**Hand-over after the customer visit: cable lacing bar for 19-inch racks**

The customer fits out data rooms. Their patch cables hang from the plugs, strain the ports and block the air. They want a lacing bar: a bar that screws across the rack's posts and stands out in front, so that installers can tie cables to it.

**Volume:** 50,000 bars a year, in packs of ten. No bar over 200 g, to keep a pack near 2 kg.

**The rack (EIA-310):**
- Post holes are 465.1 ±1.6 mm apart across the rack. The opening between the posts is at least 450 mm.
- The holes are 9.5 mm square and take cage nuts. Up the post they repeat at 15.88, 15.88 and 12.7 mm.
- Sites use their own M5 screws, some M6, and some put 15 mm washers under the heads.
- Bars must fit on neighbouring holes, the closest pair included.

**Use:**
- Cables are tied at least 85 mm in front of the posts, so that plugs and boots have room to bend.
- The door closes 150 mm in front of the posts, and a 30 mm bundle may lie on the door side of the bar.
- At least 300 mm of straight width to tie along.
- 50 N of cable, tied anywhere on that width, even all at one end. With the cables off, the bar returns to within 1 mm.
- Nothing that nicks cable jackets or hands.
- Goes on and comes off from the front with a screwdriver, with the rack running and no neighbour moved.
- Dry indoor air. Black, to match the racks.

**Cost:** about 1 dollar a bar at the factory door, without screws.

**Who makes it:** a general metal-goods firm with sheet, tube, wire, machining, welding and painting under one roof, and the usual outside suppliers for castings, mouldings, plating, springs and fasteners.

# The design

**What the cables and the rack ask**

The bar is a beam held at two points 465.1 mm apart, with its load hanging well in front of them. The cable's weight bends the bar and also tries to roll it forward about the line between the screws. There are two load cases: 50 N at mid-span, and 50 N at one end of the tie width. The second puts most of the roll on one fixing.

The closest post holes are 12.7 mm apart, so nothing on the bar may be taller than that, paint included.

**Decisions**

1. **One bent round rod.** I weigh two other layouts.
   - A straight rod welded to two brackets needs two welds a bar, or 100,000 a year. That does not suit a one-dollar part.
   - A bent flat strip of about 12 x 2.5 mm is strong enough and needs no forming at the ends. But it has four long edges to round off where ties and jackets rub, and it shades about twice the height of a rod.

   A round rod is smooth all along, and its own ends can be pressed flat to make the fixings.

2. **How far out the tie span stands.** The door and the 30 mm bundle let the front of the rod come out to 120 mm; the plugs want at least 85 mm behind it. I put the back of the rod at 97.65 mm and its front at 104 mm from the posts. This leaves over 12 mm beyond the plugs' need for cables tied on the inner side. Going out to 120 mm would take the tabs past yield (decision 4).

3. **Splayed legs.** The legs meet the posts' plane at 75 degrees. The span is 350 mm between corners, with 335 mm straight between the bends.
   - Square legs from the same feet would use about 38 mm more rod and leave less room beside the screwdriver.
   - Legs at 60 degrees would leave about 290 mm between corners, under the 300 mm asked.

4. **Rod diameter, settled by the tab.** The ends are pressed to 0.4 of the rod's diameter. The section keeps its area, so the width comes out at 1.96 diameters. The tab's root takes the roll as twist.
   - Load at the end of the straight: the near fixing takes 50 x (232.6 + 167.7) / 465.1 = 43 N.
   - Twist: 43 N x 99.6 mm = 4.3 N m.
   - Shear in a tab of 12.45 x 2.54 mm: 4,280 / (0.290 x 12.45 x 2.54²) = 184 MPa, equal to 318 MPa in tension.

   S355 steel yields at 355 MPa. A 6 mm rod pressed in the same proportion reaches about 378 MPa and fails. A 6.5 mm rod gives a tab 12.74 mm wide, over the hole pitch. Quarter-inch wire, 6.35 mm, lies between. An 8 mm rod with its tabs trimmed narrower would weigh about 240 g, over the 200 g limit, and need another operation.

5. **The span as a beam.** With no help from the tabs, 50 N at mid-span gives 50 x 465.1 / 4 = 5,810 N mm. Over the rod's section modulus of 25.1 mm³ that is 231 MPa. The tabs' grip lowers it.

6. **Tabs as pressed, flush with the back of the rod.**
   - The width also bridges the 9.5 mm square hole, with 0.97 mm of flat bearing above and below. Pressed only to 3 mm thick, the tab would be about 10.6 mm wide and have almost no bearing there.
   - Trimming would remove metal where the stress is highest, and cost money.
   - With the backs flush, nothing stands behind the post's face. If the bar is fixed off centre and a ramp reaches the post's edge, it does not lift the tab.
   - The ramp from round to flat is 7.6 mm long. The pressed edges are rounded 0.5 mm, and the tip is crowned at R40.

7. **Slots for the rack's scatter.** Each slot is 11 x 6.5 mm, lies along the bar and is centred on the 465.1 mm spacing.
   - With 0.1 mm of paint on each face, an M5 screw has 2.9 mm each way. The rack needs 0.8 mm a side, and I allow 0.5 mm for the bar.
   - The painted width of 6.3 mm also passes M6.
   - The flat is 20 mm long, so a 15 mm washer sits within its length with its centre at either end-centre of the slot.

8. **Bends.** All four have a 9.5 mm radius on the centre line, about one rod diameter inside, which suits cold bending. One radius means one bending tool. It leaves 6.4 mm of straight stub before the ramp; at twice the radius there would be none.

**Making 50,000 a year**

- The wire former cuts about 626 mm of S355 rod, makes the four bends in one plane, presses both ends and punches the slots.
- The slots come after the bends, so bending error does not go into their spacing.
- If a slot is punched in several hits of a round tool, the cusps must leave more than 6 mm after painting.
- The tabs are not annealed. Any hardness gained in pressing is extra margin.
- Slots and tips are brushed free of burrs, then the bar is powder coated gloss black, 60 to 100 microns, hung by a slot.
- A flat gauge with two pins at 465.1 mm checks spacing and flatness.

**Bought parts**

None. The bar goes up on the site's own screws and cage nuts.

**Putting it up**

1. Clip a cage nut into each post at the same height.
2. Lay the tabs on the posts and start both screws.
3. Centre the bar and tighten to about 2 N m. On M5 that clamps with about 2 / (0.2 x 0.005) = 2,000 N.
4. Tie the cables.

With the load at one end, the roll pries on the near screw with about 4,280 / 5.7 = 750 N, well under the clamp.

**Check against the brief**

| Target | Verdict |
| --- | --- |
| Hole spacing 465.1 ±1.6 mm | Met: 2.9 mm each way for M5, 2.4 mm for M6 |
| Opening of 450 mm or more | Met: at 450 mm and centred, only the flats lie on the posts |
| M5, M6, 15 mm washers | M5 and M6 met. 15 mm washers met on single bars, missed on holes 12.7 mm apart, where they overlap |
| Bars on the closest holes | To be tested: 12.65 mm painted against 12.7 mm at nominal size, so a tab pressed 0.1 mm too wide has to use the play in the slots. Gauge first pressings |
| Ties 85 mm out or more | Met: 97.65 mm to the back of the rod. A bundle thicker than 12 mm belongs on the door side |
| Door at 150 mm with a 30 mm bundle | Met: 134 mm |
| 300 mm of straight width | Met: 335 mm |
| 50 N anywhere, back within 1 mm | Not shown: the tab's root reaches 318 MPa against 355 MPa, but the weaker section at the slot is not worked out. That sum comes first, then a test with the load at mid-span and at one end |
| 200 g | Met: a little over 150 g |
| No nicks | Round rod, rounded tab edges, brushed slots and tips; to be tested on first samples |
| Off from the front | Met for a bar with clear space in front: two screws, then straight out. Missed where a thick bundle on a bar one or two holes away hangs in front of it |
| Black, dry indoor air | Met: black powder coat |
| 1 dollar | Not costed. One piece, no weld, untrimmed tabs and a single wire-forming set-up serve it, but the maker must price it before release |

**Trade-offs and open points**

- The strips beside each slot are only 2.97 x 2.54 mm. With the load at one end I expect a small spot at the rim of the screw head to yield, so lasting set must be worked out and measured there. This stays open: if the bar does not return within 1 mm, the slots must be shortened. At 9 mm they still give M6 1.4 mm each way, against the 1.3 mm needed.
- The margin at the tab's root is about 12 percent. An installer who leans on one end can twist a tab for good.
- On the closest holes there is almost no gap. The next holes are 15.88 mm away, so the pair can be eased apart by the 0.65 mm of play that M5 screws have in the slots. M6 screws leave only 0.15 mm.
- At 485 mm the bar is 2.4 mm longer than a standard 482.6 mm panel. It needs that room on the posts' faces.
- The paint insulates the bar, so it is no earth path and should carry sheathed cables only.

**Bars that crowd each other: for the customer to agree before release**

- On the 12.7 mm pair, sites must use washers of 12 mm at most. These lie side by side with 0.7 mm between them.
- Beside a bar that carries a thick bundle, sites must leave two holes free, at the price of fewer bars on a post. Bars then stand 44.46 mm apart, and a 30 mm bundle that slips round to hang under its rod needs 3.3 + 30 + 6.3 = 39.6 mm above the next tab; the sag of the loaded span must still be measured against the rest.

Until both are agreed, both stay missed and the bar is not released. The model does not have either change yet: it still lacks the 12 mm washer limit and the two free holes beside a thick bundle.

design.py (build123d, millimetres) builds the pieces and their assembly, and ends with product, the parts list, where each made piece names the folder of its shop programs. Its other words: bodies: what moves as one, the first standing still; order: each copy with the way it comes from, and how far; stands: false if it is held, hung or bolted down; mounted: what a wall, door or bench holds; part_of: the larger machine; carries: the load of its use; yearly: how many are made in a year; spec: the ratings, loads, sizes and flows of such a product; tools: tool points with their payload.

FILE: design.py
"""Rack cable lacing bar: one steel rod, bent to a 100 mm offset, with a flat slotted tab at each end."""

from math import radians, tan

from build123d import *


# Rod
ROD_D = 6.35  # 1/4 inch wire
LENGTH = 485  # over the tips
DEPTH = 104  # from the face of the posts to the front of the span
SPAN = 350  # between the corners of the centre line
BEND_ANGLE = 75
BEND_R = 9.5  # on the centre line

# Tabs: pressed cold, flush with the back of the rod, and left untrimmed, so that they keep the rod's whole section
TAB_L = 20  # seats a 15 rack washer at either centre of the slot
TAB_T = 0.4 * ROD_D
TAB_W = 1.96 * ROD_D
RAMP_L = 1.2 * ROD_D
EDGE_R = 0.5  # pressed edges
TIP_R = 40  # crowned tip

# Slots: EIA-310 rack 19, for M5 screws; 10-32, 12-24 and M6 pass too
RACK_HOLES = 465.1
SLOT_L = 11
SLOT_W = 6.5

CABLE_LOAD = 50  # newtons of cable, tied anywhere on the span

OFFSET = DEPTH - ROD_D
KNEE_X = SPAN / 2 + OFFSET / tan(radians(BEND_ANGLE))
TIP_X = LENGTH / 2
SLOT_X = RACK_HOLES / 2
FLAT_X = TIP_X - TAB_L
ROUND_X = FLAT_X - RAMP_L


def make_lacing_bar():
    with BuildPart() as bar:
        # Right half of the rod: span, leg and stub
        with BuildLine() as centre_line:
            FilletPolyline((0, -OFFSET), (SPAN / 2, -OFFSET), (KNEE_X, 0), (ROUND_X, 0), radius=BEND_R)
        with BuildSketch(Plane.YZ.offset(ROUND_X)) as round_section:
            Circle(ROD_D / 2)
        sweep(path=centre_line.line)

        # Pressed end and its ramp
        with BuildSketch(Plane.YZ.offset(FLAT_X)) as flat_section:
            with Locations(((ROD_D - TAB_T) / 2, 0)):
                RectangleRounded(TAB_T, TAB_W, EDGE_R)
        extrude(amount=TAB_L)
        loft([round_section.sketch, flat_section.sketch], ruled=True)

        # Crowned tip and screw slot
        with BuildSketch(Plane.XZ):
            with Locations((TIP_X, 0)):
                Rectangle(TAB_L, 2 * TAB_W)
                Circle(TIP_R, align=(Align.MAX, Align.CENTER), mode=Mode.SUBTRACT)
            with Locations((SLOT_X, 0)):
                SlotOverall(SLOT_L, SLOT_W)
        extrude(amount=ROD_D, both=True, mode=Mode.SUBTRACT)

        # Left half
        mirror(about=Plane.YZ)
    return bar.part


if __name__ == "__main__":
    assembly = Compound(children=[
        Location((0, 0, TAB_W / 2)) * make_lacing_bar(),  # Lacing bar-1
    ])

product = {
    "name": "Rack cable lacing bar",
    "yearly": 50000,
    "part_of": "19-inch rack",
    "pieces": {"Lacing bar": {
        "folder": "lacing_bar",
        "material": "structural steel S355",
        "finish": "black gloss paint",  # powder coat
    }},
    "bodies": {"bar": ["Lacing bar-1"]},
    "order": [{"put": ["Lacing bar-1"]}],
    "stands": False,
    "mounted": ["Lacing bar-1"],  # by its two tabs alone, on the rack's M5 screws and cage nuts
    "carries": [{"on": ["Lacing bar-1"], "newtons": CABLE_LOAD}],
    "spec": {
        "size": [LENGTH, DEPTH, round(TAB_W, 1)],
        "grams": 152,
        "mates": [["Lacing bar-1", "rack 19 1U"]],
        "loads": [{"on": "Lacing bar-1", "newtons": CABLE_LOAD, "way": [0, 0, -1], "at": [x, -OFFSET, TAB_W / 2]}
                  for x in (0, SPAN / 2 - BEND_R)],  # the bundle at mid-span, or dressed to one side
        "swap": {"pull": [0, -1, 0], "grip": "Lacing bar-1", "tools": True},  # after the two rack screws are undone
    },
}
